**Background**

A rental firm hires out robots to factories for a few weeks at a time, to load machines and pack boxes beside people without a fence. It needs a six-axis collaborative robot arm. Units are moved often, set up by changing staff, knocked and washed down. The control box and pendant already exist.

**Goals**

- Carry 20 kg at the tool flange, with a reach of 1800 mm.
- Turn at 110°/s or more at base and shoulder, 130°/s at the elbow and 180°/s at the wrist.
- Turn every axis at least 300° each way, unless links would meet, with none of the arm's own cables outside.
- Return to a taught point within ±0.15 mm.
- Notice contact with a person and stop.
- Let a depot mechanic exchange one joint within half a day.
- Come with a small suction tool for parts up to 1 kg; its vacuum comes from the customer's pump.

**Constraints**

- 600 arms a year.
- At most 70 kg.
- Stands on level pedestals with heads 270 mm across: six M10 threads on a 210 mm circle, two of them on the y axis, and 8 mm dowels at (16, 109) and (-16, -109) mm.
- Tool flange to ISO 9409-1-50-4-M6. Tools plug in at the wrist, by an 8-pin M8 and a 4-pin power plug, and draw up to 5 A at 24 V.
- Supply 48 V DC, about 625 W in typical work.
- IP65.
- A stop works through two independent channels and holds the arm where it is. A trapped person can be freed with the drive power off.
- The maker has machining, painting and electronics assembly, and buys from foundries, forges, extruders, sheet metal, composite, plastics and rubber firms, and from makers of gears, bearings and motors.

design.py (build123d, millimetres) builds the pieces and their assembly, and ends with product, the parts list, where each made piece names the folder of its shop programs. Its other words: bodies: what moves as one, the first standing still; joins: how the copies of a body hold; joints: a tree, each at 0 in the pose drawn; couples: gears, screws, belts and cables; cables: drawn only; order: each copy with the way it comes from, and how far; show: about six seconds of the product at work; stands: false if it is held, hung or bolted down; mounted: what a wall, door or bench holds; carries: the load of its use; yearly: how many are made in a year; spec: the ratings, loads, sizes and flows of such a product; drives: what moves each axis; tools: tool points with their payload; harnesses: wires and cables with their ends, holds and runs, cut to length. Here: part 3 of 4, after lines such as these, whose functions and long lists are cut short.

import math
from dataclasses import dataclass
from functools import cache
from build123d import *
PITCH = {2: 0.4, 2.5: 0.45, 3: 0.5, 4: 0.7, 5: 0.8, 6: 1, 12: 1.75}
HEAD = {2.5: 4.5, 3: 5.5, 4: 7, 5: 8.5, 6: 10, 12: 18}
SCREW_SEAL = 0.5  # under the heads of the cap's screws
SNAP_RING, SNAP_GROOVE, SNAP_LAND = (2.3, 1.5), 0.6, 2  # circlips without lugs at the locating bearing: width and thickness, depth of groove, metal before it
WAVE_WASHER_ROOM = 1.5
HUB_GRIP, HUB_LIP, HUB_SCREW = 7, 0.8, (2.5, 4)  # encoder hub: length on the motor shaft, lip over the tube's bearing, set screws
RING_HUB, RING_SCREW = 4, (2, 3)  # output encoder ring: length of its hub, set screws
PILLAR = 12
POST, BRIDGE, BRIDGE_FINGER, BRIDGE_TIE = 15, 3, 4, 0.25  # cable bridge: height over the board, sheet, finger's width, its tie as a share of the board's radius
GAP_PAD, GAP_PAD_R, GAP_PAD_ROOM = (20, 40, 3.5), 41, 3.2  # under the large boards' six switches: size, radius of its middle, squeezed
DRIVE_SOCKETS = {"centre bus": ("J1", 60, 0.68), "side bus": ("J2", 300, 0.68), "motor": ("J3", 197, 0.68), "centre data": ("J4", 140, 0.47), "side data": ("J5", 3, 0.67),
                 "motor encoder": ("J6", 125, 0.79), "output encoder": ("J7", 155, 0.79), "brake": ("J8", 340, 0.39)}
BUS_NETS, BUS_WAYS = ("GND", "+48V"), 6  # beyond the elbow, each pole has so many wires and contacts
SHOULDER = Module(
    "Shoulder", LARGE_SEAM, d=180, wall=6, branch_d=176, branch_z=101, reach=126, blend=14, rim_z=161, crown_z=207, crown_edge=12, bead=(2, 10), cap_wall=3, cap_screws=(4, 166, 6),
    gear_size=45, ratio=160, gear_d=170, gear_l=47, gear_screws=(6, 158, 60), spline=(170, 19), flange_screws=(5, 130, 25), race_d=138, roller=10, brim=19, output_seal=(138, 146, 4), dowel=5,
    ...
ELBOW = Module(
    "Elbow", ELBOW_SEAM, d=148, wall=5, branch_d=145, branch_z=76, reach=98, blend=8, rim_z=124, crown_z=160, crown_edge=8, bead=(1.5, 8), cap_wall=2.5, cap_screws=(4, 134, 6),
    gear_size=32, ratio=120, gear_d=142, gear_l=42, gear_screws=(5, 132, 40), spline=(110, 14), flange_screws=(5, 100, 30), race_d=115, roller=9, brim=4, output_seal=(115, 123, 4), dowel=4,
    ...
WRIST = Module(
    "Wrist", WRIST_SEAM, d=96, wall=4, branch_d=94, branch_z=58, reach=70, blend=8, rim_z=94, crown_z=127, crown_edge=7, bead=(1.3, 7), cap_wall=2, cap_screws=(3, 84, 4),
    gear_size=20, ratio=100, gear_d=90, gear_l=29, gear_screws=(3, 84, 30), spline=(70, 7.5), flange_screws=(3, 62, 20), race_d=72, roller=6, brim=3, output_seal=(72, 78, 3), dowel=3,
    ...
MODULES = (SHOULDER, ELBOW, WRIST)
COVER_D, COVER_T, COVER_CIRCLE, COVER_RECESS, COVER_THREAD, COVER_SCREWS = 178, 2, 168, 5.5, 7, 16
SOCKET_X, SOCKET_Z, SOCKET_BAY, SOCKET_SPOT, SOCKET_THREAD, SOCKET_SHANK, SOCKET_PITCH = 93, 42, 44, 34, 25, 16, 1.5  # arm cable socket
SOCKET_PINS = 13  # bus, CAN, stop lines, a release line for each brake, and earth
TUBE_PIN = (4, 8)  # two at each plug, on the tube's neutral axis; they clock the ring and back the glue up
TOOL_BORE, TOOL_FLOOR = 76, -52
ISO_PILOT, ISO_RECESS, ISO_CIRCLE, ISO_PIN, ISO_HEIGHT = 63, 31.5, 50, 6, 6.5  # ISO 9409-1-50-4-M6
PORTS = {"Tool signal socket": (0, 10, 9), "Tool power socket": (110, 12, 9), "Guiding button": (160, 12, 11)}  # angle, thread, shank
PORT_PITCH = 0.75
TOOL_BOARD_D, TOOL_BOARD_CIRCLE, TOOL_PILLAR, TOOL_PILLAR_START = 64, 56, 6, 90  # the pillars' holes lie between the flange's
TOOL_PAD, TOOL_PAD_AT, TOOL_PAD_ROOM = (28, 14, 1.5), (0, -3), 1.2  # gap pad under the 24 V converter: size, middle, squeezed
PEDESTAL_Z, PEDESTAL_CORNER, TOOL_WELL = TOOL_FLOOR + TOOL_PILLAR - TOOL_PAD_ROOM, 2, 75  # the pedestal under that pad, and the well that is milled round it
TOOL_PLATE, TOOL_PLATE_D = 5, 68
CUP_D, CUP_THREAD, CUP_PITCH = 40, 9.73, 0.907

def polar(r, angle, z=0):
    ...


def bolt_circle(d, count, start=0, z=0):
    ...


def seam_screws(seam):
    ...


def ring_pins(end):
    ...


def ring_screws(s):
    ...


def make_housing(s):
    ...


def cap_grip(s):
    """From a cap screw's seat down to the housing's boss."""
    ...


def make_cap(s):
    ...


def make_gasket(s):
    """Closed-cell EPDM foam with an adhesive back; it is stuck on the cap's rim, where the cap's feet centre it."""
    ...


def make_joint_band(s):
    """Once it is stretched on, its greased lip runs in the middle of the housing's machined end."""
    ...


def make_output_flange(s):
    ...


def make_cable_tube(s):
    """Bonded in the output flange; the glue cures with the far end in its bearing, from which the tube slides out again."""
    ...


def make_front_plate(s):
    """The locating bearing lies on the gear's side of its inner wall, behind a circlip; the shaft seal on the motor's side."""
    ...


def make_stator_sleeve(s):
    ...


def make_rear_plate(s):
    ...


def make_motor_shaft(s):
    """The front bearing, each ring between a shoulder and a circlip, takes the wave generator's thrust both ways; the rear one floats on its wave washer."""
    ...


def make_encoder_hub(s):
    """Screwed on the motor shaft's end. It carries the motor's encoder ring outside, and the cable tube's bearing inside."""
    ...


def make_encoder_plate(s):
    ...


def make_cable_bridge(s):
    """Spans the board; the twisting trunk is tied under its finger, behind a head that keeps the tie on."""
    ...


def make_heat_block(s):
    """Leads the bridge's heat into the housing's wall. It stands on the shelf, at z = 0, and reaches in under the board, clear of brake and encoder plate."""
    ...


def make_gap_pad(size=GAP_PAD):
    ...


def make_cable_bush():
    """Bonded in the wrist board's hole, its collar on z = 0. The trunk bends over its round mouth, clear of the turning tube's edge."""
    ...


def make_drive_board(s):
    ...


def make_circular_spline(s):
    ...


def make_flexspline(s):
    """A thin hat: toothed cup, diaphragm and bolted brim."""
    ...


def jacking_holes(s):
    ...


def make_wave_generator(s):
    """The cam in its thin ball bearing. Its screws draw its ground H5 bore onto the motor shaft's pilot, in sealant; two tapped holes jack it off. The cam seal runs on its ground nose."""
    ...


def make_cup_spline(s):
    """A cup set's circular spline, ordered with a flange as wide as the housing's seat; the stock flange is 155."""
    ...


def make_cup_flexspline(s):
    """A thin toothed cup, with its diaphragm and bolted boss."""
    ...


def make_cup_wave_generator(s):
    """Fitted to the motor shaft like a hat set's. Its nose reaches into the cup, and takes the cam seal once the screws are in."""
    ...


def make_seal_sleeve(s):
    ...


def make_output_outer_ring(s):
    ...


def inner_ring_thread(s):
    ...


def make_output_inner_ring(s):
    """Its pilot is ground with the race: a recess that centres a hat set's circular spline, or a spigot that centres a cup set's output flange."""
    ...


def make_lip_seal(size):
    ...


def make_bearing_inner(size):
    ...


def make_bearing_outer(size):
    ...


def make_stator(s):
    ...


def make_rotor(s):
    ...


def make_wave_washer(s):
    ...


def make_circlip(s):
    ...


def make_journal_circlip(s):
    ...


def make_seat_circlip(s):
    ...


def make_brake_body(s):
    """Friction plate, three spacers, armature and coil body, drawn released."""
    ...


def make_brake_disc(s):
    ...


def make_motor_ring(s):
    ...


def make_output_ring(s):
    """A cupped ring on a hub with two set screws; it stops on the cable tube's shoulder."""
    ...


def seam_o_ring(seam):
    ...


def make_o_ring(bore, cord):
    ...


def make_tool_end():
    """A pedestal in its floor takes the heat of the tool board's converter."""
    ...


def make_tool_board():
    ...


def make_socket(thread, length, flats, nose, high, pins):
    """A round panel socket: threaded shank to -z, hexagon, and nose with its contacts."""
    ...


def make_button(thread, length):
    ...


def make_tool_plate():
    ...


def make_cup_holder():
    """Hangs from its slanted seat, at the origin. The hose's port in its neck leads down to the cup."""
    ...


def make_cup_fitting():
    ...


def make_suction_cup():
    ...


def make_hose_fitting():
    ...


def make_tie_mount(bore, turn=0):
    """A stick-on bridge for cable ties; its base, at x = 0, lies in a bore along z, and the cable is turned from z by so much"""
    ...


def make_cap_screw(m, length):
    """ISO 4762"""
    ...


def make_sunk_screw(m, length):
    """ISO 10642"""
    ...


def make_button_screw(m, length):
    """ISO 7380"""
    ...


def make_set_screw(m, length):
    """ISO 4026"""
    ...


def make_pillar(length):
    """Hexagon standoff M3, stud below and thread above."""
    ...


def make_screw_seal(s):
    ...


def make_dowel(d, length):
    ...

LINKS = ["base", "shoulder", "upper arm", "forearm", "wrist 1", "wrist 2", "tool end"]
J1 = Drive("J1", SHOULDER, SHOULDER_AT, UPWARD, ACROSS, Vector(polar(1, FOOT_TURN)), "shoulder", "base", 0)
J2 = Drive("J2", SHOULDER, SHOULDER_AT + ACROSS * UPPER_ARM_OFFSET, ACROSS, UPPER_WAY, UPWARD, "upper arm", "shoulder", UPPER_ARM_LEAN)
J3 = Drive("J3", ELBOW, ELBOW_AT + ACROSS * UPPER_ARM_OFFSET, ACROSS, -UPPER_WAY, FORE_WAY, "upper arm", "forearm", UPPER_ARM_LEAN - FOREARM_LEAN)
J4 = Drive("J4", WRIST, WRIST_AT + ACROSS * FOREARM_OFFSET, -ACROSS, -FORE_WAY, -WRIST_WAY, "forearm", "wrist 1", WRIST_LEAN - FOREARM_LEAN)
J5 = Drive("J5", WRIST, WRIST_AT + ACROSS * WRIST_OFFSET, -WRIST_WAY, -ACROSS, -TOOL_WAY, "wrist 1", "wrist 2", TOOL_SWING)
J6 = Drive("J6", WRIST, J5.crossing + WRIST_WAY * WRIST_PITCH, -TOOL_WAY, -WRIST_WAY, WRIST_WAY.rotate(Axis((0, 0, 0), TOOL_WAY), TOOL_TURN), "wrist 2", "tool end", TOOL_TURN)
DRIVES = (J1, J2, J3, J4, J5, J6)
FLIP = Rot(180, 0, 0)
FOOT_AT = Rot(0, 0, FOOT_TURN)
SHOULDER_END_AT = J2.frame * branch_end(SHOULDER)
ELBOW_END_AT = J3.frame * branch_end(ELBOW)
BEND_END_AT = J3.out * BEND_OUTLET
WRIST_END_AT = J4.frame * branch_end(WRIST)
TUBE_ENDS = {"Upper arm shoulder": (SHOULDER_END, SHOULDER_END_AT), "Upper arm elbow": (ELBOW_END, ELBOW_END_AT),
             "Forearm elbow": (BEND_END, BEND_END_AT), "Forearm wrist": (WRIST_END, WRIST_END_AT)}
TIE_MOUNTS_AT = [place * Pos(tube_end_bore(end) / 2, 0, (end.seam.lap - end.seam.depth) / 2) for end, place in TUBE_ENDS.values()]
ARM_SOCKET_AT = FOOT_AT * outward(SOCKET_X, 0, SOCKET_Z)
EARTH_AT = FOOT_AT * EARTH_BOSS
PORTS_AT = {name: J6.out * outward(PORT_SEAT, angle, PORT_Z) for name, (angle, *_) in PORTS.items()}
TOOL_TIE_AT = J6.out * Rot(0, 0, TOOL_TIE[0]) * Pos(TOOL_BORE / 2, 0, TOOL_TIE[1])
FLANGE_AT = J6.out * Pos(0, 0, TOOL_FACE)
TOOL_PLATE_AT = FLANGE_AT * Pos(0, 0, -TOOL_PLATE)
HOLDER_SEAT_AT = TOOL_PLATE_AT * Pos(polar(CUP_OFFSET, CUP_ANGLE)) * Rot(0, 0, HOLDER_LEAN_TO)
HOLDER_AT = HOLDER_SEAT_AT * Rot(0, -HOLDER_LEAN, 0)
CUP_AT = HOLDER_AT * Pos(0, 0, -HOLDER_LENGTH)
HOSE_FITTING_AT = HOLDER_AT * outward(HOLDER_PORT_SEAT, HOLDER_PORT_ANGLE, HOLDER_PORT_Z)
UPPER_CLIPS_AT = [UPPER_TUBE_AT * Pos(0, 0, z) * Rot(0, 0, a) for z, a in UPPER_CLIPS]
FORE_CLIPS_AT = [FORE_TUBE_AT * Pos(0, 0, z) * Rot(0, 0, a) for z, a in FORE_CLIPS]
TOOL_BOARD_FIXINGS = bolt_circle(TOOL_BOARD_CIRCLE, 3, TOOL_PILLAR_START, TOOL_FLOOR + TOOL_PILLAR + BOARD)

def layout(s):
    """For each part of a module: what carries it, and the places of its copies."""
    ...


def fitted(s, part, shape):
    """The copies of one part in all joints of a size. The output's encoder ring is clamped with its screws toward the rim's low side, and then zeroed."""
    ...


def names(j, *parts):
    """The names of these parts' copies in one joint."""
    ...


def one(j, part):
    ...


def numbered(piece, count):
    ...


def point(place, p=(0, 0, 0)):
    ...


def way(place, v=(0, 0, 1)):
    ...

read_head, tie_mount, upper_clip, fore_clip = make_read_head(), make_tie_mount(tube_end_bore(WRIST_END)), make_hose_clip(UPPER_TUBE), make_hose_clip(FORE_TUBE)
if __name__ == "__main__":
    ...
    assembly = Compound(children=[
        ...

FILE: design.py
        *fitted(SHOULDER, "cap gasket", make_gasket(SHOULDER)),  # Shoulder cap gasket
        *fitted(SHOULDER, "cap screw", make_cap_screw(SHOULDER.cap_screws[0], 2 * cap_grip(SHOULDER))),  # Shoulder cap screw
        *fitted(SHOULDER, "joint band", make_joint_band(SHOULDER)),  # Shoulder joint band
        *fitted(SHOULDER, "seam screw", make_sunk_screw(SHOULDER.seam.m, SHOULDER.seam.screw)),  # Shoulder seam screw
        *fitted(SHOULDER, "output flange", make_output_flange(SHOULDER)),  # Shoulder output flange
        *fitted(SHOULDER, "flange O-ring", make_o_ring(*seam_o_ring(SHOULDER.seam))),  # Shoulder flange O-ring
        *fitted(SHOULDER, "flange screw", make_cap_screw(*SHOULDER.flange_screws[::2])),  # Shoulder flange screw
        *fitted(SHOULDER, "cable tube", make_cable_tube(SHOULDER)),  # Shoulder cable tube
        *fitted(SHOULDER, "circular spline", make_cup_spline(SHOULDER)),  # Shoulder circular spline
        *fitted(SHOULDER, "flexspline", make_cup_flexspline(SHOULDER)),  # Shoulder flexspline
        *fitted(SHOULDER, "flexspline screw", make_cap_screw(*SHOULDER.cup.screws[::2])),  # Shoulder flexspline screw
        *fitted(SHOULDER, "seal sleeve", make_seal_sleeve(SHOULDER)),  # Shoulder seal sleeve
        *fitted(SHOULDER, "wave generator", make_cup_wave_generator(SHOULDER)),  # Shoulder wave generator
        *fitted(SHOULDER, "cam screw", make_cap_screw(*SHOULDER.cam_screws[::2])),  # Shoulder cam screw
        *fitted(SHOULDER, "output bearing outer ring", make_output_outer_ring(SHOULDER)),  # Shoulder output bearing outer ring
        *fitted(SHOULDER, "output bearing inner ring", make_output_inner_ring(SHOULDER)),  # Shoulder output bearing inner ring
        *fitted(SHOULDER, "output seal", make_lip_seal(SHOULDER.output_seal)),  # Shoulder output seal
        *fitted(SHOULDER, "cam seal", make_lip_seal(SHOULDER.cam_seal)),  # Shoulder cam seal
        *fitted(SHOULDER, "spline O-ring", make_o_ring(*SHOULDER.gear_o_rings[::2])),  # Shoulder spline O-ring
        *fitted(SHOULDER, "brim O-ring", make_o_ring(*SHOULDER.gear_o_rings[1:])),  # Shoulder brim O-ring
        *fitted(SHOULDER, "spline dowel", make_dowel(SHOULDER.dowel, SHOULDER.spline_dowel)),  # Shoulder spline dowel
        *fitted(SHOULDER, "gear screw", make_cap_screw(*SHOULDER.gear_screws[::2])),  # Shoulder gear screw
        *fitted(SHOULDER, "dowel", make_dowel(SHOULDER.dowel, 2 * SHOULDER.dowel + 2)),  # Shoulder dowel
        *fitted(SHOULDER, "front plate", make_front_plate(SHOULDER)),  # Shoulder front plate
        *fitted(SHOULDER, "shaft seal", make_lip_seal(SHOULDER.shaft_seal)),  # Shoulder shaft seal
        *fitted(SHOULDER, "front bearing outer ring", make_bearing_outer(SHOULDER.front_bearing)),  # Shoulder front bearing outer ring
        *fitted(SHOULDER, "front bearing inner ring", make_bearing_inner(SHOULDER.front_bearing)),  # Shoulder front bearing inner ring
        *fitted(SHOULDER, "seat circlip", make_seat_circlip(SHOULDER)),  # Shoulder seat circlip
        *fitted(SHOULDER, "journal circlip", make_journal_circlip(SHOULDER)),  # Shoulder journal circlip
        *fitted(SHOULDER, "motor shaft", make_motor_shaft(SHOULDER)),  # Shoulder motor shaft
        *fitted(SHOULDER, "encoder hub", make_encoder_hub(SHOULDER)),  # Shoulder encoder hub
        *fitted(SHOULDER, "hub screw", make_set_screw(*HUB_SCREW)),  # Shoulder hub screw
        *fitted(SHOULDER, "tube bearing outer ring", make_bearing_outer(SHOULDER.tube_bearing)),  # Shoulder tube bearing outer ring
        *fitted(SHOULDER, "tube bearing inner ring", make_bearing_inner(SHOULDER.tube_bearing)),  # Shoulder tube bearing inner ring
        *fitted(SHOULDER, "rotor", make_rotor(SHOULDER)),  # Shoulder rotor
        *fitted(SHOULDER, "stator", make_stator(SHOULDER)),  # Shoulder stator
        *fitted(SHOULDER, "stator sleeve", make_stator_sleeve(SHOULDER)),  # Shoulder stator sleeve
        *fitted(SHOULDER, "rear bearing outer ring", make_bearing_outer(SHOULDER.rear_bearing)),  # Shoulder rear bearing outer ring
        *fitted(SHOULDER, "rear bearing inner ring", make_bearing_inner(SHOULDER.rear_bearing)),  # Shoulder rear bearing inner ring
        *fitted(SHOULDER, "wave washer", make_wave_washer(SHOULDER)),  # Shoulder wave washer
        *fitted(SHOULDER, "rear plate", make_rear_plate(SHOULDER)),  # Shoulder rear plate
        *fitted(SHOULDER, "tie screw", make_cap_screw(*SHOULDER.tie_screws[::2])),  # Shoulder tie screw
        *fitted(SHOULDER, "brake body", make_brake_body(SHOULDER)),  # Shoulder brake body
        *fitted(SHOULDER, "brake disc", make_brake_disc(SHOULDER)),  # Shoulder brake disc
        *fitted(SHOULDER, "circlip", make_circlip(SHOULDER)),  # Shoulder circlip
        *fitted(SHOULDER, "brake screw", make_cap_screw(*SHOULDER.brake_screws[::2])),  # Shoulder brake screw
        *fitted(SHOULDER, "encoder plate", make_encoder_plate(SHOULDER)),  # Shoulder encoder plate
        *fitted(SHOULDER, "motor encoder ring", make_motor_ring(SHOULDER)),  # Shoulder motor encoder ring
        *fitted(SHOULDER, "output encoder ring", make_output_ring(SHOULDER)),  # Shoulder output encoder ring
        *fitted(SHOULDER, "ring screw", make_set_screw(*RING_SCREW)),  # Shoulder ring screw
        *fitted(SHOULDER, "read head", read_head),  # Shoulder read head
        *fitted(SHOULDER, "read head screw", make_cap_screw(2.5, 8)),  # Shoulder read head screw
        *fitted(SHOULDER, "pillar", make_pillar(PILLAR)),  # Shoulder pillar
        *fitted(SHOULDER, "drive board", make_drive_board(SHOULDER)),  # Shoulder drive board
        *fitted(SHOULDER, "board screw", make_cap_screw(3, 6)),  # Shoulder board screw
        *fitted(SHOULDER, "post", make_pillar(POST)),  # Shoulder post
        *fitted(SHOULDER, "cable bridge", make_cable_bridge(SHOULDER)),  # Shoulder cable bridge
        *fitted(SHOULDER, "bridge screw", make_button_screw(3, 8)),  # Shoulder bridge screw
        *fitted(SHOULDER, "cap screw seal", make_screw_seal(SHOULDER)),  # Shoulder cap screw seal
        *fitted(SHOULDER, "heat block", make_heat_block(SHOULDER)),  # Shoulder heat block
        *fitted(SHOULDER, "heat block screw", make_cap_screw(*SHOULDER.heat_screws[::2])),  # Shoulder heat block screw
        *fitted(SHOULDER, "gap pad", make_gap_pad()),  # Shoulder gap pad

        *fitted(ELBOW, "housing", make_housing(ELBOW)),  # Elbow housing
        *fitted(ELBOW, "cap", make_cap(ELBOW)),  # Elbow cap
        *fitted(ELBOW, "cap gasket", make_gasket(ELBOW)),  # Elbow cap gasket
        *fitted(ELBOW, "cap screw", make_cap_screw(ELBOW.cap_screws[0], 2 * cap_grip(ELBOW))),  # Elbow cap screw
        *fitted(ELBOW, "joint band", make_joint_band(ELBOW)),  # Elbow joint band
        *fitted(ELBOW, "seam screw", make_sunk_screw(ELBOW.seam.m, ELBOW.seam.screw)),  # Elbow seam screw
        *fitted(ELBOW, "output flange", make_output_flange(ELBOW)),  # Elbow output flange
        *fitted(ELBOW, "flange O-ring", make_o_ring(*seam_o_ring(ELBOW.seam))),  # Elbow flange O-ring
        *fitted(ELBOW, "flange screw", make_cap_screw(*ELBOW.flange_screws[::2])),  # Elbow flange screw
        *fitted(ELBOW, "cable tube", make_cable_tube(ELBOW)),  # Elbow cable tube
        *fitted(ELBOW, "circular spline", make_circular_spline(ELBOW)),  # Elbow circular spline
        *fitted(ELBOW, "flexspline", make_flexspline(ELBOW)),  # Elbow flexspline
        *fitted(ELBOW, "wave generator", make_wave_generator(ELBOW)),  # Elbow wave generator
        *fitted(ELBOW, "cam screw", make_cap_screw(*ELBOW.cam_screws[::2])),  # Elbow cam screw
        *fitted(ELBOW, "output bearing outer ring", make_output_outer_ring(ELBOW)),  # Elbow output bearing outer ring
        *fitted(ELBOW, "output bearing inner ring", make_output_inner_ring(ELBOW)),  # Elbow output bearing inner ring
        *fitted(ELBOW, "output seal", make_lip_seal(ELBOW.output_seal)),  # Elbow output seal
        *fitted(ELBOW, "cam seal", make_lip_seal(ELBOW.cam_seal)),  # Elbow cam seal
        *fitted(ELBOW, "spline O-ring", make_o_ring(*ELBOW.gear_o_rings[::2])),  # Elbow spline O-ring
        *fitted(ELBOW, "brim O-ring", make_o_ring(*ELBOW.gear_o_rings[1:])),  # Elbow brim O-ring
        *fitted(ELBOW, "spline dowel", make_dowel(ELBOW.dowel, ELBOW.spline_dowel)),  # Elbow spline dowel
        *fitted(ELBOW, "gear screw", make_cap_screw(*ELBOW.gear_screws[::2])),  # Elbow gear screw
        *fitted(ELBOW, "dowel", make_dowel(ELBOW.dowel, 2 * ELBOW.dowel + 2)),  # Elbow dowel
        *fitted(ELBOW, "front plate", make_front_plate(ELBOW)),  # Elbow front plate
        *fitted(ELBOW, "shaft seal", make_lip_seal(ELBOW.shaft_seal)),  # Elbow shaft seal
        *fitted(ELBOW, "front bearing outer ring", make_bearing_outer(ELBOW.front_bearing)),  # Elbow front bearing outer ring
        *fitted(ELBOW, "front bearing inner ring", make_bearing_inner(ELBOW.front_bearing)),  # Elbow front bearing inner ring
        *fitted(ELBOW, "seat circlip", make_seat_circlip(ELBOW)),  # Elbow seat circlip
        *fitted(ELBOW, "journal circlip", make_journal_circlip(ELBOW)),  # Elbow journal circlip
        *fitted(ELBOW, "motor shaft", make_motor_shaft(ELBOW)),  # Elbow motor shaft

        *fitted(ELBOW, "encoder hub", make_encoder_hub(ELBOW)),  # Elbow encoder hub
        *fitted(ELBOW, "hub screw", make_set_screw(*HUB_SCREW)),  # Elbow hub screw
        *fitted(ELBOW, "tube bearing outer ring", make_bearing_outer(ELBOW.tube_bearing)),  # Elbow tube bearing outer ring
        *fitted(ELBOW, "tube bearing inner ring", make_bearing_inner(ELBOW.tube_bearing)),  # Elbow tube bearing inner ring
        *fitted(ELBOW, "rotor", make_rotor(ELBOW)),  # Elbow rotor
        *fitted(ELBOW, "stator", make_stator(ELBOW)),  # Elbow stator
        *fitted(ELBOW, "stator sleeve", make_stator_sleeve(ELBOW)),  # Elbow stator sleeve
        *fitted(ELBOW, "rear bearing outer ring", make_bearing_outer(ELBOW.rear_bearing)),  # Elbow rear bearing outer ring
        *fitted(ELBOW, "rear bearing inner ring", make_bearing_inner(ELBOW.rear_bearing)),  # Elbow rear bearing inner ring
        *fitted(ELBOW, "wave washer", make_wave_washer(ELBOW)),  # Elbow wave washer
        *fitted(ELBOW, "rear plate", make_rear_plate(ELBOW)),  # Elbow rear plate
        *fitted(ELBOW, "tie screw", make_cap_screw(*ELBOW.tie_screws[::2])),  # Elbow tie screw
        *fitted(ELBOW, "brake body", make_brake_body(ELBOW)),  # Elbow brake body
        *fitted(ELBOW, "brake disc", make_brake_disc(ELBOW)),  # Elbow brake disc
        *fitted(ELBOW, "circlip", make_circlip(ELBOW)),  # Elbow circlip
        *fitted(ELBOW, "brake screw", make_cap_screw(*ELBOW.brake_screws[::2])),  # Elbow brake screw
        *fitted(ELBOW, "encoder plate", make_encoder_plate(ELBOW)),  # Elbow encoder plate
        *fitted(ELBOW, "motor encoder ring", make_motor_ring(ELBOW)),  # Elbow motor encoder ring
        *fitted(ELBOW, "output encoder ring", make_output_ring(ELBOW)),  # Elbow output encoder ring
        *fitted(ELBOW, "ring screw", make_set_screw(*RING_SCREW)),  # Elbow ring screw
        *fitted(ELBOW, "read head", read_head),  # Elbow read head
        *fitted(ELBOW, "read head screw", make_cap_screw(2.5, 8)),  # Elbow read head screw
        *fitted(ELBOW, "pillar", make_pillar(PILLAR)),  # Elbow pillar
        *fitted(ELBOW, "drive board", make_drive_board(ELBOW)),  # Elbow drive board
        *fitted(ELBOW, "board screw", make_cap_screw(3, 6)),  # Elbow board screw
        *fitted(ELBOW, "post", make_pillar(POST)),  # Elbow post
        *fitted(ELBOW, "cable bridge", make_cable_bridge(ELBOW)),  # Elbow cable bridge
        *fitted(ELBOW, "bridge screw", make_button_screw(3, 8)),  # Elbow bridge screw
        *fitted(ELBOW, "cap screw seal", make_screw_seal(ELBOW)),  # Elbow cap screw seal
        *fitted(ELBOW, "heat block", make_heat_block(ELBOW)),  # Elbow heat block
        *fitted(ELBOW, "heat block screw", make_cap_screw(*ELBOW.heat_screws[::2])),  # Elbow heat block screw
        *fitted(ELBOW, "gap pad", make_gap_pad()),  # Elbow gap pad

        *fitted(WRIST, "housing", make_housing(WRIST)),  # Wrist housing
        *fitted(WRIST, "cap", make_cap(WRIST)),  # Wrist cap
        *fitted(WRIST, "cap gasket", make_gasket(WRIST)),  # Wrist cap gasket
        *fitted(WRIST, "cap screw", make_cap_screw(WRIST.cap_screws[0], 2 * cap_grip(WRIST))),  # Wrist cap screw
        *fitted(WRIST, "joint band", make_joint_band(WRIST)),  # Wrist joint band
        *fitted(WRIST, "seam screw", make_sunk_screw(WRIST.seam.m, WRIST.seam.screw)),  # Wrist seam screw
        *fitted(WRIST, "output flange", make_output_flange(WRIST)),  # Wrist output flange
        *fitted(WRIST, "flange O-ring", make_o_ring(*seam_o_ring(WRIST.seam))),  # Wrist flange O-ring
        *fitted(WRIST, "flange screw", make_cap_screw(*WRIST.flange_screws[::2])),  # Wrist flange screw
        *fitted(WRIST, "cable tube", make_cable_tube(WRIST)),  # Wrist cable tube
        *fitted(WRIST, "circular spline", make_circular_spline(WRIST)),  # Wrist circular spline
        *fitted(WRIST, "flexspline", make_flexspline(WRIST)),  # Wrist flexspline
        *fitted(WRIST, "wave generator", make_wave_generator(WRIST)),  # Wrist wave generator
        *fitted(WRIST, "cam screw", make_cap_screw(*WRIST.cam_screws[::2])),  # Wrist cam screw
        *fitted(WRIST, "output bearing outer ring", make_output_outer_ring(WRIST)),  # Wrist output bearing outer ring
        *fitted(WRIST, "output bearing inner ring", make_output_inner_ring(WRIST)),  # Wrist output bearing inner ring
        *fitted(WRIST, "output seal", make_lip_seal(WRIST.output_seal)),  # Wrist output seal
        *fitted(WRIST, "cam seal", make_lip_seal(WRIST.cam_seal)),  # Wrist cam seal
        *fitted(WRIST, "spline O-ring", make_o_ring(*WRIST.gear_o_rings[::2])),  # Wrist spline O-ring
        *fitted(WRIST, "brim O-ring", make_o_ring(*WRIST.gear_o_rings[1:])),  # Wrist brim O-ring
        *fitted(WRIST, "spline dowel", make_dowel(WRIST.dowel, WRIST.spline_dowel)),  # Wrist spline dowel
        *fitted(WRIST, "gear screw", make_cap_screw(*WRIST.gear_screws[::2])),  # Wrist gear screw
        *fitted(WRIST, "dowel", make_dowel(WRIST.dowel, 2 * WRIST.dowel + 2)),  # Wrist dowel
        *fitted(WRIST, "front plate", make_front_plate(WRIST)),  # Wrist front plate
        *fitted(WRIST, "shaft seal", make_lip_seal(WRIST.shaft_seal)),  # Wrist shaft seal
        *fitted(WRIST, "front bearing outer ring", make_bearing_outer(WRIST.front_bearing)),  # Wrist front bearing outer ring
        *fitted(WRIST, "front bearing inner ring", make_bearing_inner(WRIST.front_bearing)),  # Wrist front bearing inner ring
        *fitted(WRIST, "seat circlip", make_seat_circlip(WRIST)),  # Wrist seat circlip
        *fitted(WRIST, "journal circlip", make_journal_circlip(WRIST)),  # Wrist journal circlip
        *fitted(WRIST, "motor shaft", make_motor_shaft(WRIST)),  # Wrist motor shaft
        *fitted(WRIST, "encoder hub", make_encoder_hub(WRIST)),  # Wrist encoder hub
        *fitted(WRIST, "hub screw", make_set_screw(*HUB_SCREW)),  # Wrist hub screw
        *fitted(WRIST, "tube bearing outer ring", make_bearing_outer(WRIST.tube_bearing)),  # Wrist tube bearing outer ring
        *fitted(WRIST, "tube bearing inner ring", make_bearing_inner(WRIST.tube_bearing)),  # Wrist tube bearing inner ring
        *fitted(WRIST, "rotor", make_rotor(WRIST)),  # Wrist rotor
        *fitted(WRIST, "stator", make_stator(WRIST)),  # Wrist stator
        *fitted(WRIST, "stator sleeve", make_stator_sleeve(WRIST)),  # Wrist stator sleeve
        *fitted(WRIST, "rear bearing outer ring", make_bearing_outer(WRIST.rear_bearing)),  # Wrist rear bearing outer ring
        *fitted(WRIST, "rear bearing inner ring", make_bearing_inner(WRIST.rear_bearing)),  # Wrist rear bearing inner ring
        *fitted(WRIST, "wave washer", make_wave_washer(WRIST)),  # Wrist wave washer
        *fitted(WRIST, "rear plate", make_rear_plate(WRIST)),  # Wrist rear plate
        *fitted(WRIST, "tie screw", make_cap_screw(*WRIST.tie_screws[::2])),  # Wrist tie screw
        *fitted(WRIST, "brake body", make_brake_body(WRIST)),  # Wrist brake body
        *fitted(WRIST, "brake disc", make_brake_disc(WRIST)),  # Wrist brake disc
        *fitted(WRIST, "circlip", make_circlip(WRIST)),  # Wrist circlip
        *fitted(WRIST, "brake screw", make_cap_screw(*WRIST.brake_screws[::2])),  # Wrist brake screw
        *fitted(WRIST, "encoder plate", make_encoder_plate(WRIST)),  # Wrist encoder plate
        *fitted(WRIST, "motor encoder ring", make_motor_ring(WRIST)),  # Wrist motor encoder ring
        *fitted(WRIST, "output encoder ring", make_output_ring(WRIST)),  # Wrist output encoder ring
        *fitted(WRIST, "ring screw", make_set_screw(*RING_SCREW)),  # Wrist ring screw
        *fitted(WRIST, "read head", read_head),  # Wrist read head
        *fitted(WRIST, "read head screw", make_cap_screw(2.5, 8)),  # Wrist read head screw
        *fitted(WRIST, "pillar", make_pillar(PILLAR)),  # Wrist pillar
        *fitted(WRIST, "drive board", make_drive_board(WRIST)),  # Wrist drive board
        *fitted(WRIST, "cable bush", make_cable_bush()),  # Wrist cable bush
        *fitted(WRIST, "board screw", make_cap_screw(3, 6)),  # Wrist board screw
        *fitted(WRIST, "post", make_pillar(POST)),  # Wrist post
        *fitted(WRIST, "cable bridge", make_cable_bridge(WRIST)),  # Wrist cable bridge
        *fitted(WRIST, "bridge screw", make_button_screw(3, 8)),  # Wrist bridge screw
        *fitted(WRIST, "cap screw seal", make_screw_seal(WRIST)),  # Wrist cap screw seal

        J6.out * make_tool_end(),  # Tool end-1
        *[J6.out * Pos(p) * make_pillar(TOOL_PILLAR) for p in bolt_circle(TOOL_BOARD_CIRCLE, 3, TOOL_PILLAR_START, TOOL_FLOOR)],  # Tool board pillar
        J6.out * Pos(*TOOL_PAD_AT, PEDESTAL_Z) * make_gap_pad(TOOL_PAD),  # Tool gap pad-1
        J6.out * Pos(0, 0, TOOL_FLOOR + TOOL_PILLAR) * make_tool_board(),  # Tool board-1
        *[J6.out * Pos(p) * make_cap_screw(3, 5) for p in TOOL_BOARD_FIXINGS],  # Tool board screw
        TOOL_TIE_AT * make_tie_mount(TOOL_BORE, 90),  # Tool end cable tie mount-1
        PORTS_AT["Tool signal socket"] * make_socket(*PORTS["Tool signal socket"][1:], 13, 12, 13, 8),  # Tool signal socket-1
        PORTS_AT["Tool power socket"] * make_socket(*PORTS["Tool power socket"][1:], 14, 12.8, 9, 4),  # Tool power socket-1
        PORTS_AT["Guiding button"] * make_button(*PORTS["Guiding button"][1:]),  # Guiding button-1
        TOOL_PLATE_AT * make_tool_plate(),  # Tool plate-1
        TOOL_PLATE_AT * Pos(ISO_CIRCLE / 2, 0, 1) * make_dowel(ISO_PIN, 10),  # Tool dowel-1
        *[TOOL_PLATE_AT * Pos(p) * FLIP * make_cap_screw(6, 12) for p in bolt_circle(ISO_CIRCLE, 4, 45)],  # Tool plate screw
        HOLDER_AT * make_cup_holder(),  # Cup holder-1
        HOLDER_SEAT_AT * Pos(0, 0, TOOL_PLATE) * make_cap_screw(6, 12),  # Cup holder screw-1
        CUP_AT * make_cup_fitting(),  # Suction cup fitting-1
        CUP_AT * make_suction_cup(),  # Suction cup-1
        HOSE_FITTING_AT * make_hose_fitting(),  # Hose fitting-1
        *[p * upper_clip for p in UPPER_CLIPS_AT],  # Upper arm hose clip
        *[p * fore_clip for p in FORE_CLIPS_AT],  # Forearm hose clip
    ])


# ================================================================ the product
WHITE, BLUE, SILVER = "#ecebe6 paint", "#141c6e plastic", "aluminium"
CASTING, BAR, STRONG_BAR, SHEET = "aluminium A356", "aluminium 6061-T6", "aluminium 7075-T6", "aluminium 5052-H32"
FLANGE_STEEL, SHAFT_STEEL, TUBE_STEEL, HUB_STEEL = "steel C45", "alloy steel 42CrMo4", "stainless steel 304", "stainless steel 303"
EXTRUSION, CAP_PLASTIC, BUSH_PLASTIC, GASKET_RUBBER, GASKET_FOAM, BAND_RUBBER = "aluminium 6063-T6", "PC-ABS V0", "PA6", "rubber EPDM", "foam", "silicone"


def made(name, material, finish, **more):
    return {name: {"folder": name.lower().replace(" ", "_"), "material": material, "finish": finish, **more}}


def unit(title, material, finish, grams, **more):
    return {"bought": title, "material": material, "finish": finish, "grams": grams, **more}


def thread(d, start, end, male=False, pitch=None):
    return {"male": male, "d": d, "pitch": pitch or PITCH[d], "from": list(start), "to": list(end)}


def cap_screw(m, length):
    return {"bought": f"ISO4762 M{m}x{length}"}


def sunk_screw(seam):
    return {"bought": f"ISO10642 M{seam.m}x{seam.screw}"}


def set_screw(m, length):
    return {"bought": f"ISO4026 M{m}x{length}"}


def dowel(d, length):
    return {"bought": f"ISO2338 {d}x{length}"}


def o_ring(bore, cord):
    return {"bought": f"ORING {bore:g}x{cord}"}


def pillar(length):
    return unit(f"hexagon board spacer M3 x {length}, male-female, brass", "brass", "brass", round(0.22 * length, 1),
                threads=[thread(3, (0, 0, 0), (0, 0, -6), True), thread(3, (0, 0, length), (0, 0, max(length - 6, 1)))])


def panel_part(title, d, length, pitch, grams, finish="nickel"):
    return unit(title, "brass, nickel plated", finish, grams, threads=[thread(d, (0, 0, 0), (0, 0, -length), True, pitch)])


def by(size):
    return " x ".join(str(v) for v in size)


def gap_pad(size, grams):
    return unit(f"thermal gap pad {by(size)}, 6 W/m K, soft, adhesive on one side", "silicone", "grey plastic", grams)


# Catalogue masses, in grams, for the shoulder, elbow and wrist sizes
GRAMS = {"circular spline": (1630, 430, 100), "flexspline": (280, 300, 85), "wave generator": (960, 380, 75), "output bearing outer ring": (840, 700, 220),
         "output bearing inner ring": (860, 900, 270), "output seal": (9, 8, 3), "cam seal": (14, 6, 4), "shaft seal": (14, 4, 3), "front bearing": (83, 33, 26), "rear bearing": (52, 29, 22),
         "stator": (1710, 735, 200), "rotor": (750, 270, 75), "brake body": (780, 430, 130), "brake disc": (75, 40, 15), "motor encoder ring": (9, 7, 5),
         "output encoder ring": (26, 17, 12), "tube bearing": (15, 7, 4), "circlip": (8, 4, 1.8), "seat circlip": (5.8, 4.1, 3.3), "journal circlip": (4.7, 3.4, 2.6), "wave washer": (2.3, 1.6, 0.8)}


def module_pieces(s):
    grams = {part: g[MODULES.index(s)] for part, g in GRAMS.items()}
    torque, amps, holding, rated, peak, _ = s.ratings
    kind, average, most = ("cup", *s.cup.limits) if s.cup else ("hat", rated, peak)
    reducer = f"strain wave reducer, hollow {kind} set {s.gear_size}, {s.ratio} to 1, {average} N m average, {most} N m peak"
    output_bearing = f"bolted crossed roller bearing {s.race_bore:.0f} x {s.gear_d}, for {kind} set {s.gear_size}"
    motor = f"frameless torque motor {by(s.motor[:2])}, bore {s.motor[3]}, {torque} N m, 48 V, {amps} A"
    brake = f"spring-applied hollow brake {holding} N m, 24 V, bore {s.brake_seat[0]}, {by(s.brake[:2])}"
    encoder = f"magnetic encoder ring {s.encoder[0]}, absolute"
    race_threads = [thread(s.flange_screws[0], (x, y, z), (x, y, z + inner_ring_thread(s))) for x, y, z in bolt_circle(s.flange_screws[1], s.seam.count, z=s.inner_ring_z)]
    bought = {
        "circular spline": unit(reducer, "ductile iron", "grey steel", grams["circular spline"]),
        "flexspline": unit(reducer, "alloy steel", "bright steel", grams["flexspline"]),
        "wave generator": unit(reducer, "bearing steel", "bright steel", grams["wave generator"],
                               threads=[thread(s.cam_screws[0], (x, y, z), (x, y, s.shaft_z)) for x, y, z in jacking_holes(s)]),
        "output bearing outer ring": unit(output_bearing, "bearing steel", "bright steel", grams["output bearing outer ring"]),
        "output bearing inner ring": unit(output_bearing, "bearing steel", "bright steel", grams["output bearing inner ring"], threads=race_threads),
        "output seal": unit(f"rotary shaft seal {by(s.output_seal)}, nbr", "rubber NBR", "black rubber", grams["output seal"]),
        "shaft seal": unit(f"rotary shaft seal {by(s.shaft_seal)}, fkm", "rubber FKM", "black rubber", grams["shaft seal"]),
        "cam seal": unit(f"rotary shaft seal {by(s.cam_seal)}, fkm", "rubber FKM", "black rubber", grams["cam seal"]),
        "stator": unit(motor, "laminated silicon steel, copper windings", "copper", grams["stator"]),
        "rotor": unit(motor, "steel ring with neodymium magnets", "nickel", grams["rotor"]),
        "brake body": unit(brake, "mild steel S235", "zinc steel", grams["brake body"]),
        "brake disc": unit(brake, "steel hub with linings", "blackened steel", grams["brake disc"]),
        "motor encoder ring": unit(f"{encoder}, bore {s.encoder[1]}", "steel", "blackened steel", grams["motor encoder ring"]),
        "output encoder ring": unit(f"{encoder}, set-screw hub, bore {s.ring_seat}", "steel", "blackened steel", grams["output encoder ring"],
                                    threads=[thread(RING_SCREW[0], point(p), point(p, (0, 0, -RING_SCREW[1]))) for p in ring_screws(s)]),
        "read head": unit("magnetic encoder read head, absolute 19 bit, SPI, 3.3 V", "PBT", "black plastic", 3),
        "circlip": unit(f"shaft circlip DIN 471 {s.brake_seat[0]} x {s.circlip[1]}", "spring steel", "blackened steel", grams["circlip"]),
        "seat circlip": unit(f"bore circlip without lugs SB {s.front_bearing[1]} x {SNAP_RING[1]}", "spring steel", "blackened steel", grams["seat circlip"]),
        "journal circlip": unit(f"shaft circlip without lugs SW {s.front_bearing[0]} x {SNAP_RING[1]}", "spring steel", "blackened steel", grams["journal circlip"]),
        "wave washer": unit(f"wave spring washer for a bearing of {s.rear_bearing[1]}, free height 3, {s.wave_washer[2]} N at {WAVE_WASHER_ROOM}", "spring steel", "bright steel", grams["wave washer"], flexible=True),
        "flange O-ring": o_ring(*seam_o_ring(s.seam)), "spline O-ring": o_ring(*s.gear_o_rings[::2]), "brim O-ring": o_ring(*s.gear_o_rings[1:]),
        "hub screw": set_screw(*HUB_SCREW), "ring screw": set_screw(*RING_SCREW), "post": pillar(POST), "bridge screw": {"bought": "ISO7380 M3x8"},
        "cap screw seal": unit(f"flat sealing washer {by((s.cap_screws[0], HEAD[s.cap_screws[0]], SCREW_SEAL))}, nylon, self-retaining", "PA6", "white plastic", 0.02),
        "dowel": dowel(s.dowel, 2 * s.dowel + 2), "spline dowel": dowel(s.dowel, s.spline_dowel),
        "pillar": pillar(PILLAR), "seam screw": sunk_screw(s.seam), "cap screw": cap_screw(s.cap_screws[0], 2 * cap_grip(s)),
        "gear screw": cap_screw(*s.gear_screws[::2]), "flange screw": cap_screw(*s.flange_screws[::2]), "cam screw": cap_screw(*s.cam_screws[::2]),
        "tie screw": cap_screw(*s.tie_screws[::2]), "brake screw": cap_screw(*s.brake_screws[::2]), "read head screw": cap_screw(2.5, 8), "board screw": cap_screw(3, 6)}
    for end, size in (("front bearing", s.front_bearing), ("rear bearing", s.rear_bearing), ("tube bearing", s.tube_bearing)):
        for side in ("inner", "outer"):
            bought[f"{end} {side} ring"] = unit(f"thin section ball bearing {by(size)}, radial, sealed, C3", "bearing steel", "bright steel", grams[end] / 2)
    if s.cup:
        bought["flexspline screw"] = cap_screw(*s.cup.screws[::2])
        bought["seal sleeve"] = unit(f"hardened seal sleeve IR {by(s.cup.sleeve)}, ground without lead", "bearing steel", "bright steel", 39)
    pieces = {f"{s.name} {part}": entry for part, entry in bought.items()}
    for part, material, finish in (("housing", CASTING, WHITE), ("cap", CAP_PLASTIC, "#ecebe6 plastic"), ("cap gasket", GASKET_FOAM, "#9a9a96 plastic"),
                                   ("joint band", BAND_RUBBER, BLUE), ("output flange", FLANGE_STEEL, "blackened steel"), ("cable tube", TUBE_STEEL, "stainless steel"),
                                   ("front plate", STRONG_BAR, SILVER), ("rear plate", STRONG_BAR, SILVER), ("stator sleeve", BAR, SILVER),
                                   ("motor shaft", SHAFT_STEEL, "steel"), ("encoder hub", HUB_STEEL, "stainless steel"), ("encoder plate", SHEET, SILVER), ("drive board", "FR4", "green")):
        pieces |= made(f"{s.name} {part}", material, finish)
    if s.heat_leg:
        pieces |= made(f"{s.name} heat block", BAR, SILVER) | {f"{s.name} heat block screw": cap_screw(*s.heat_screws[::2])}
        pieces[f"{s.name} gap pad"] = gap_pad(GAP_PAD, 8)
    return pieces | made(f"{s.name} cable bridge", SHEET, SILVER, folder="wrist_cable_bridge" if s is WRIST else "large_cable_bridge")


PIECES = {
    **made("Foot", CASTING, "#a9a9a8 paint"), **made("Foot cover", SHEET, SILVER), **made("Foot gasket", GASKET_RUBBER, "black rubber"),
    **made("Elbow bend", CASTING, WHITE), **made("Upper arm tube", EXTRUSION, SILVER), **made("Forearm tube", EXTRUSION, SILVER),
    **made("Tool end", BAR, "#9b9a98 anodised"), **made("Tool board", "FR4", "green"), "Tool gap pad": gap_pad(TOOL_PAD, 1.7), **made("Wrist cable bush", BUSH_PLASTIC, "white plastic"),
    **made("Tool plate", SHEET, "#262626 anodised"), **made("Cup holder", BAR, "#6e6e6c anodised"),
    "Foot cover screw": {"bought": "ISO7380 M3x8"}, "Earth screw": cap_screw(4, 8), "Tool board screw": cap_screw(3, 5), "Tool board pillar": pillar(TOOL_PILLAR),
    "Earth washer": {"bought": "DIN137 M4"}, "Tool end cable tie mount": unit("self-adhesive cable tie mount 10 x 10, crosswise", "PA6", "white plastic", 0.3),
    "Tool plate screw": cap_screw(6, 12), "Cup holder screw": cap_screw(6, 12), "Tool dowel": dowel(ISO_PIN, 10),
    "Arm cable socket": panel_part(f"circular connector M23 hybrid, {SOCKET_PINS} pins, panel socket, 48 V, 30 A", SOCKET_THREAD, SOCKET_SHANK, SOCKET_PITCH, 70),
    "Tool signal socket": panel_part("circular connector M8 A, 8 pins, panel socket, 30 V, 1.5 A", *PORTS["Tool signal socket"][1:], PORT_PITCH, 9),
    "Tool power socket": panel_part("circular connector 12.8, 4 pins, panel socket, 24 V, 5 A", *PORTS["Tool power socket"][1:], PORT_PITCH, 11),
    "Guiding button": panel_part("panel push button 12 mm, momentary, short body, IP67", *PORTS["Guiding button"][1:], PORT_PITCH, 6, "stainless steel"),
    "Suction cup fitting": unit("short bellows suction cup 40 mm, silicone, G1/8 male, 43 N", "brass", "nickel", 12,
                                threads=[thread(CUP_THREAD, (0, 0, 0), (0, 0, 7.5), True, CUP_PITCH)]),
    "Suction cup": unit("short bellows suction cup 40 mm, silicone, G1/8 male, 43 N", "silicone", "#d6cdb4 plastic", 5),
    "Hose fitting": panel_part("push-in pneumatic fitting M5, 5 mm tube, straight", 5, 4, PITCH[5], 8),
    "Cable tie mount": unit("self-adhesive cable tie mount 10 x 10", "PA6", "white plastic", 0.3),
    "Upper arm hose clip": unit("self-adhesive hose clip 5 mm, flat saddle", "PA6", "white plastic", 1),
    "Forearm hose clip": unit("self-adhesive hose clip 5 mm, curved saddle", "PA6", "white plastic", 1)}
for title, (end, _) in TUBE_ENDS.items():
    PIECES |= made(f"{title} ring", BAR, SILVER) | made(f"{title} band", BAND_RUBBER, BLUE)
    PIECES |= {f"{title} screw": sunk_screw(end.seam), f"{title} O-ring": o_ring(*seam_o_ring(end.seam)), f"{title} pin": dowel(*TUBE_PIN)}
for size in MODULES:
    PIECES |= module_pieces(size)


def tube_end_copies(*titles):
    return [c for t in titles for c in (f"{t} ring-1", f"{t} band-1", f"{t} O-ring-1", *numbered(f"{t} pin", 2), *numbered(f"{t} screw", TUBE_ENDS[t][0].seam.count))]


TIE_MOUNTS = numbered("Cable tie mount", len(TUBE_ENDS))
BODIES = {link: [] for link in LINKS} | {j.rotor: [] for j in DRIVES}
BODIES["base"] += ["Foot-1", "Foot gasket-1", "Foot cover-1", *numbered("Foot cover screw", COVER_SCREWS), "Arm cable socket-1", "Earth washer-1", "Earth screw-1"]
BODIES["upper arm"] += ["Upper arm tube-1", *tube_end_copies("Upper arm shoulder", "Upper arm elbow"), *TIE_MOUNTS[:2], *numbered("Upper arm hose clip", 2)]
BODIES["forearm"] += ["Elbow bend-1", "Forearm tube-1", *tube_end_copies("Forearm elbow", "Forearm wrist"), *TIE_MOUNTS[2:], *numbered("Forearm hose clip", 2)]
BODIES["tool end"] += ["Tool end-1", "Tool gap pad-1", "Tool board-1", *numbered("Tool board pillar", 3), *numbered("Tool board screw", 3), "Tool end cable tie mount-1", *[f"{port}-1" for port in PORTS], "Tool plate-1", "Tool dowel-1",
                       *numbered("Tool plate screw", 4), "Cup holder-1", "Cup holder screw-1", "Suction cup fitting-1", "Suction cup-1", "Hose fitting-1"]
for drive in DRIVES:
    for module_part, (carried_by, _) in layout(drive.s).items():
        BODIES[getattr(drive, carried_by)] += names(drive, module_part)

MODULE_JOINS = (("stator", "stator sleeve", "glue"), ("rotor", "motor shaft", "glue"), ("motor encoder ring", "encoder hub", "glue"),
                ("cable tube", "output flange", "glue"), ("cable bush", "drive board", "glue"), ("gap pad", "heat block", "glue"), ("cap gasket", "cap", "glue"),
                ("front bearing inner ring", "motor shaft", "press"), ("front bearing outer ring", "front plate", "press"), ("journal circlip", "motor shaft", "snap"), ("seat circlip", "front plate", "snap"),
                ("front plate", "housing", "press"), ("front plate", "stator sleeve", "press"), ("rear plate", "stator sleeve", "press"), ("wave generator", "motor shaft", "press"),
                ("rear bearing inner ring", "motor shaft", "press"), ("tube bearing outer ring", "encoder hub", "press"), ("circlip", "motor shaft", "snap"),
                # Seals and dowels come over size from their makers, and are drawn at their nominal size
                ("shaft seal", "front plate", "press"), ("output seal", "output bearing outer ring", "press"),
                ("dowel", "housing", "press"), ("spline dowel", "output bearing inner ring", "press"))
HAT_JOINS = (("cam seal", "output flange", "press"),)
CUP_SET_JOINS = (("cam seal", "wave generator", "press"), ("seal sleeve", "cable tube", "glue"))
# Gear, flange, flexspline and cam screws are of class 12.9, seam screws 10.9. All screws in metal but the earth screw and the caps' are set in threadlocker, which is not listed as a join
# The caps' screws have a dry nylon locking patch, since liquid threadlocker cracks PC-ABS
# The front plate is bedded on the housing's ledge in flange sealant, and the heat block on its shelf in thermal paste
JOINS = [[*pair, how] for j in DRIVES for a, b, how in MODULE_JOINS + (CUP_SET_JOINS if j.s.cup else HAT_JOINS) for pair in zip(names(j, a), names(j, b))]
JOINS += [[f"{title} ring-1", f"{title.rpartition(' ')[0]} tube-1", "glue"] for title in TUBE_ENDS]
JOINS += [[pin, f"{title} ring-1", "press"] for title in TUBE_ENDS for pin in numbered(f"{title} pin", 2)]
JOINS += [[mount, f"{title} ring-1", "glue"] for mount, title in zip(TIE_MOUNTS, TUBE_ENDS)]
JOINS += [["Tool dowel-1", "Tool end-1", "press"], ["Tool gap pad-1", "Tool end-1", "glue"], ["Tool end cable tie mount-1", "Tool end-1", "glue"]]
JOINS += [[clip, f"{arm} tube-1", "glue"] for arm in ("Upper arm", "Forearm") for clip in numbered(f"{arm} hose clip", 2)]


def put(copies, place, side=1, travel=60):
    """A step of the order: the copies come along the place's z, from that side."""
    return {"put": [copies] if isinstance(copies, str) else copies, "from": way(place, (0, 0, side)), "travel": travel}


def radial_steps(copies, place, seam):
    return [put(copy, place * p, travel=seam.screw + 15) for copy, p in zip(copies, seam_screws(seam))]


def module_steps(j):
    """A joint is built and tested on the bench: first the motor cartridge, then gear and electronics in the housing.
    The housing is warmed to 70 C, so that cartridge and gear slide in. The gear screws come after the cam: they are tightened crosswise, a hat set's while the motor
    turns slowly and the gear centres itself, a cup set's once the housing has cooled round the circular spline. A dial gauge on the cam's nose and one from the cam to the circular spline
    then read 0.02 at most. A cup comes with the output flange, and is eased into the teeth and over the cam while the motor turns slowly."""
    def step(side, *parts):
        copies = [c for part in parts for c in ([f"@{j.name} {part[1:]}"] if part[0] == "@" else names(j, part))]
        return put(copies, j.frame, side, j.s.crown_z + 20)

    def group(title, first, *steps):
        return {"group": f"{j.name} {title}", "steps": [{"put": names(j, first)}, *steps]}

    def set_screws(part):
        return [put(copy, j.frame * place, travel=8) for copy, place in zip(names(j, part), layout(j.s)[part][1])]

    def o_ring_step(side, part, k):
        return put(names(j, part)[k], j.frame, side, 10)

    front, rear = -1, 1
    bearing = {"group": f"{j.name} bearing", "steps": [{"put": names(j, "output bearing outer ring", "output bearing inner ring")}, o_ring_step(rear, "brim O-ring", 1),
                                                       step(front, "output seal"), step(front, "spline dowel")]}
    cam = [step(front, "wave generator"), step(front, "cam screw")]
    if j.s.cup:
        bearing["steps"].append(o_ring_step(front, "spline O-ring", 0))
        aside = [group("spline", "circular spline", o_ring_step(rear, "brim O-ring", 0)), bearing, group("tube", "cable tube", step(front, "seal sleeve")),
                 group("output", "output flange", step(rear, "flange O-ring"), step(rear, "flexspline"), step(rear, "flexspline screw"), step(rear, "@tube"))]
        gear = [step(front, "@spline"), step(front, "@bearing"), *cam, step(front, "cam seal")]
    else:
        aside = [group("hat", "flexspline", o_ring_step(rear, "brim O-ring", 0)), bearing,
                 group("spline", "circular spline", o_ring_step(front, "spline O-ring", 0), o_ring_step(rear, "spline O-ring", 1)),
                 group("output", "output flange", step(rear, "cam seal"), step(rear, "cable tube"), step(rear, "flange O-ring"))]
        gear = [step(front, "@hat"), step(front, "@bearing"), step(front, "@spline"), *cam]
    return [
        group("shaft", "motor shaft", step(rear, "rotor"), step(rear, "rear bearing inner ring", "rear bearing outer ring")),
        group("sleeve", "stator sleeve", step(rear, "stator")),
        group("hub", "encoder hub", step(front, "tube bearing inner ring", "tube bearing outer ring"), step(rear, "motor encoder ring")),
        group("cartridge", "front plate", step(front, "front bearing inner ring", "front bearing outer ring"), step(front, "seat circlip"), step(rear, "shaft seal"),
              step(rear, "@shaft"), step(front, "journal circlip"), step(rear, "@sleeve"),  # a tube bears the inner ring while the shaft is pressed in
              step(rear, "wave washer"), step(rear, "rear plate"), step(rear, "tie screw"), step(rear, "brake body", "brake disc"), step(rear, "circlip"),
              step(rear, "@hub"), *set_screws("hub screw"), step(rear, "encoder plate"), step(rear, "brake screw"), step(rear, "pillar")),
        *aside,
        group("module", "housing", step(front, "dowel"), step(front, "@cartridge"), *gear, step(front, "gear screw"), step(front, "@output"),
              step(front, "flange screw"), step(rear, "output encoder ring"), *set_screws("ring screw"), step(rear, "read head"), step(rear, "read head screw"),
              *[step(rear, part) for part in ("heat block", "heat block screw", "gap pad") if j.s.heat_leg], step(rear, "drive board"), step(rear, "board screw", "post"),
              *[step(rear, part) for part in ("cable bush", "cable bridge", "bridge screw") if names(j, part)])]


def cap_steps(j):
    travel = j.s.d / 2 + 10
    return [{"group": f"{j.name} cap", "steps": [{"put": names(j, "cap")}, put(names(j, "cap gasket"), j.frame, -1, travel)]},
            *[put(copies, j.frame, travel=travel) for copies in (f"@{j.name} cap", names(j, "cap screw seal"), names(j, "cap screw"))]]


def seam_steps(j):
    return radial_steps(names(j, "seam screw"), j.out, j.s.seam)


def tube_end_steps(title):
    end, place = TUBE_ENDS[title]
    return radial_steps(numbered(f"{title} screw", end.seam.count), place, end.seam)


def ring_steps(title):
    """The ring goes in with its epoxy, and is pinned before this cures."""
    end, place = TUBE_ENDS[title]
    return [put(f"{title} ring-1", place, -1), *[put(pin, place * p, travel=15) for pin, p in zip(numbered(f"{title} pin", 2), ring_pins(end))]]


MOUNT_STEPS = [put([mount, f"{title} O-ring-1"], place, -1, 20) for mount, place, title in zip(TIE_MOUNTS, TIE_MOUNTS_AT, TUBE_ENDS)]

ORDER = [
    {"put": ["Foot-1"]}, put("Arm cable socket-1", ARM_SOCKET_AT), put("Earth washer-1", EARTH_AT), put("Earth screw-1", EARTH_AT),
    *module_steps(J1), put("@J1 module", J1.frame), *seam_steps(J1),
    *module_steps(J2), put("@J2 module", J2.frame), *seam_steps(J2),
    {"group": "upper arm", "steps": [{"put": ["Upper arm tube-1"]}, *ring_steps("Upper arm shoulder"), *ring_steps("Upper arm elbow"), *MOUNT_STEPS[:2]]},
    put("@upper arm", SHOULDER_END_AT), *tube_end_steps("Upper arm shoulder"),
    *module_steps(J3), put("@J3 module", ELBOW_END_AT, -1), *tube_end_steps("Upper arm elbow"),
    put("Elbow bend-1", J3.out, -1, 30), *seam_steps(J3),
    {"group": "forearm", "steps": [{"put": ["Forearm tube-1"]}, *ring_steps("Forearm elbow"), *ring_steps("Forearm wrist"), *MOUNT_STEPS[2:]]},
    put("@forearm", BEND_END_AT, travel=30), *tube_end_steps("Forearm elbow"),
    *module_steps(J4), put("@J4 module", WRIST_END_AT, -1, 30), *tube_end_steps("Forearm wrist"),
    *module_steps(J5), put("@J5 module", J4.out, -1, 30), *seam_steps(J4),
    *module_steps(J6), put("@J6 module", J5.out, -1, 30), *seam_steps(J5),
    {"group": "tool end", "steps": [{"put": ["Tool end-1"]}, put([*numbered("Tool board pillar", 3), "Tool gap pad-1"], J6.out, travel=80), put("Tool board-1", J6.out, travel=80),
                                    put(numbered("Tool board screw", 3), J6.out, travel=80), put("Tool end cable tie mount-1", J6.out), *[put(f"{port}-1", place) for port, place in PORTS_AT.items()]]},
    put("@tool end", J6.out, -1, 30), *seam_steps(J6),
    put("Foot gasket-1", FOOT_AT, -1), put("Foot cover-1", FOOT_AT, -1), put(numbered("Foot cover screw", COVER_SCREWS), FOOT_AT, -1),
    *[step for j in DRIVES for step in cap_steps(j)],
    # The bands are closed rings: each waits, stretched, on its link while the seam is screwed, and is then rolled into its groove
    {"put": [one(j, "joint band") for j in DRIVES] + [f"{title} band-1" for title in TUBE_ENDS], "in_place": "opened"},
    {"group": "suction tool", "steps": [{"put": ["Cup holder-1"]}, put(["Suction cup fitting-1", "Suction cup-1"], CUP_AT, -1), put("Hose fitting-1", HOSE_FITTING_AT),
                                        put("Tool plate-1", HOLDER_SEAT_AT), put("Cup holder screw-1", HOLDER_SEAT_AT)]},
    put("Tool dowel-1", FLANGE_AT, -1), put("@suction tool", FLANGE_AT, -1), put(numbered("Tool plate screw", 4), FLANGE_AT, -1, 110),
    *[put(clip, place * Rot(0, 90, 0), travel=20) for arm, places in (("Upper arm", UPPER_CLIPS_AT), ("Forearm", FORE_CLIPS_AT))
      for clip, place in zip(numbered(f"{arm} hose clip", 2), places)]]


def drive_entries(j):
    """The axis, its rotor, the gear between them and the drive's rating."""
    # Rated is the lesser of the gear's limit for the mean torque of a cycle and what the motor gives here without end: 768, 281 and 57 N m
    # Peak is the gear's limit for starts and stops; at J1 and J2 the drive's current limit keeps below it
    # Each axis turns 360 degrees both ways; the controller stops it sooner where links would meet, as the elbow beyond about 165 degrees
    on, moves = sorted((j.housing, j.output), key=LINKS.index)
    sense = 1 if moves == j.output else -1
    hinge = {"type": "hinge", "at": point(j.frame), "axis": way(j.frame, (0, 0, -sense))}
    *_, rated, peak, speed = j.s.ratings
    ratio, driven = (-j.s.ratio, "flexspline") if j.s.cup else (j.s.ratio + 1, "circular spline")
    return ({"name": j.name, "on": on, "moves": moves, "range": [-360 - j.angle, 360 - j.angle], **hinge},
            {"name": j.rotor, "on": j.housing, "moves": j.rotor, **hinge},
            {"follows": j.rotor, "drive": j.name, "ratio": sense * ratio, "between": names(j, "wave generator", driven), "unit": True},
            {"joint": j.name, "by": names(j, "stator", "rotor"), "rated": rated, "peak": peak, "speed": speed, "brake": True})


AXES, ROTORS, COUPLES, RATINGS = (list(column) for column in zip(*map(drive_entries, DRIVES)))

# ================================================================ wiring
# Rails: 48 V from the control box, by the arm cable socket, looped from drive board to drive board and on to the tool board.
#   It carries 13 A in typical work, 20 A without end, and 60 A for 3 s; a loaded lift of J2 and J3 at full speed takes 55 A and is over in 1.5 s.
#   Each drive board makes 3.3 V from it for controller, CAN and encoders; the tool board makes 3.3 V and a switched 24 V, 5 A.
#   A wrist axis at rated torque and speed takes 7 A with its losses and brake, and the tool 2.8 A: 9.8 A go into J6 and 16.8 A into J5.
#   J4's 23.8 A last 3.4 s at most, the time of an axis's whole range; the controller keeps the rail's r.m.s. current under 20 A.
# Fuses: the box's 20 A breaker (curve C) guards the whole bus, which bears that everywhere: AWG12 as far as J3, then 6 x AWG22 a pole, and through the wrists 6 x AWG24.
#   Every drive board has 1 A, time-lag, before its brake and converter, the tool board 5 A, and the box 0.5 A in each stop line and 1 A in each release line.
#   The tool board trips at 5 A for both its sockets together, and limits the M8 socket to 1.5 A of these.
# Motors: 40, 19 and 7 A, each from the three-phase bridge of its own drive board, by its motor lead. J1 and J2 take 55 A at most, for a second, while they start or stop.
# Brakes: spring-closed; their drive board pulls the 24 V coil in with 48 V and then holds it by pulse width, by the brake lead.
# Release without drive power: each brake has a release line of its own from the arm cable socket. 24 V on it throws a relay on that joint's drive board,
#   which takes both ends of the coil off the drive and lays it on the line; bus, stop lines and controllers may all be dead, and no motor gets current.
#   The 24 V comes by hold-to-run buttons from the box's battery, or from a release unit plugged in in the box's place; support the arm first.
#   A timer on the drive board, fed by the same line, drops the relay after a short pulse; the next pulse needs a new press.
#   At rest the box holds these lines at 0 V, so that a short from a live wire blows a fuse and lifts no brake.
# Encoders: two read heads to a joint, on the SPI ports of its drive board, by the encoder leads.
# Tool sockets and guiding button: on the tool board, by their pigtails. Data: CAN FD, a twisted pair from plug to plug, ended in the box and on the tool board; the tool has a CAN line of its own.
# Stop: the stop button is the control box's; its safety relay opens two 48 V lines that are fed ahead of the bus's contactor, so that no turning motor can keep them up.
#   Either line alone takes the supply off all gate drivers and opens one of the two switches in series with each brake. The box's braking resistor stays on the arm's side of the contactor.
BUS_WIRES = (("AWG12", 1, 20), ("AWG12", 1, 20), ("AWG12", 1, 20), ("AWG22", BUS_WAYS, 20),
             ("AWG24", BUS_WAYS, 16.8), ("AWG24", BUS_WAYS, 9.8), ("AWG24", BUS_WAYS, 2.8))  # size, wires a pole and amps, into J1 to J6 and the tool board
TRUNK_WIRE = "PTFE flex"  # fine-stranded and thin-walled, for torsion
CAN_PAIR = {"kind": f"2xAWG28 twisted pair, {TRUNK_WIRE}, no jacket, 120 ohm, lay 16, for torsion", "d": 1.6}
LINES = ("bus", "data")
TRUNK_R = {SHOULDER: 3.2, ELBOW: 3.2, WRIST: 2.6}
BRAKE_AMPS, SIGNAL_AMPS = 0.8, 0.05
MOTOR_WIRES = {SHOULDER: ("AWG12", 6, 3.2), ELBOW: ("AWG12", 3, 3.2), WRIST: ("AWG20", 3, 2.2)}  # size, count, spacing
PORT_WIRES = {"Tool signal socket": ("AWG26", 1.5), "Tool power socket": ("AWG22", 5), "Guiding button": ("AWG28", 0.01)}
COLOURS = {"+48V": "red", "+24V_M8": "red", "+24V_OUT": "red", "+3V3": "red", "GND": "black", "PE": "green-yellow", "CAN_H": "white", "CAN_L": "blue", "STOP_A": "yellow", "STOP_B": "orange",
           "U": "red", "V": "white", "W": "black", "BRAKE_PLUS": "red", "BRAKE_MINUS": "blue", "SCK": "yellow", "MISO": "green", "MOSI": "blue", "CS1": "white", "CS2": "orange", "RS485_A": "white", "RS485_B": "brown",
           "IO1": "green", "IO2": "yellow", "IO3": "grey", "IO4": "blue", "TOOL_H": "white", "TOOL_L": "blue", "BUTTON": "white"}
RELEASE_COLOURS = ("brown", "violet", "grey", "pink", "green", "turquoise")  # J1 to J6
# Free lengths: of each joint size's leads, of the bus and data branches at a fork, and of the other pigtails
LEAD_LENGTHS = {"motor": (90, 85, 65), "brake": (100, 110, 80), "motor encoder": (85, 90, 60), "output encoder": (70, 75, 50)}
CENTRE_BRANCHES = {SHOULDER: (65, 20), ELBOW: (65, 20), WRIST: (38, 15)}
SIDE_BRANCHES = {"J1": (46, 28), "J2": (95, 95), "J3": (70, 70), "J4": (55, 70), "J5": (25, 55), "J6": (25, 55)}
TOOL_BRANCHES, EARTH_LENGTH = (32, 60), 85
WRIST_RUN, TOOL_RUN = 340, 300  # from tie to tie through a wrist; 130 of it lie along the axis
PORT_LENGTHS = {"Tool signal socket": 50, "Tool power socket": 35, "Guiding button": 45}


def led(place, *spots):
    """Points of a way, each given as radius, angle and height about the place's z."""
    return [point(place, polar(*spot)) for spot in spots]


def plug(j, socket, **words):
    return {"board": one(j, "drive board"), "ref": DRIVE_SOCKETS[socket][0], **words}
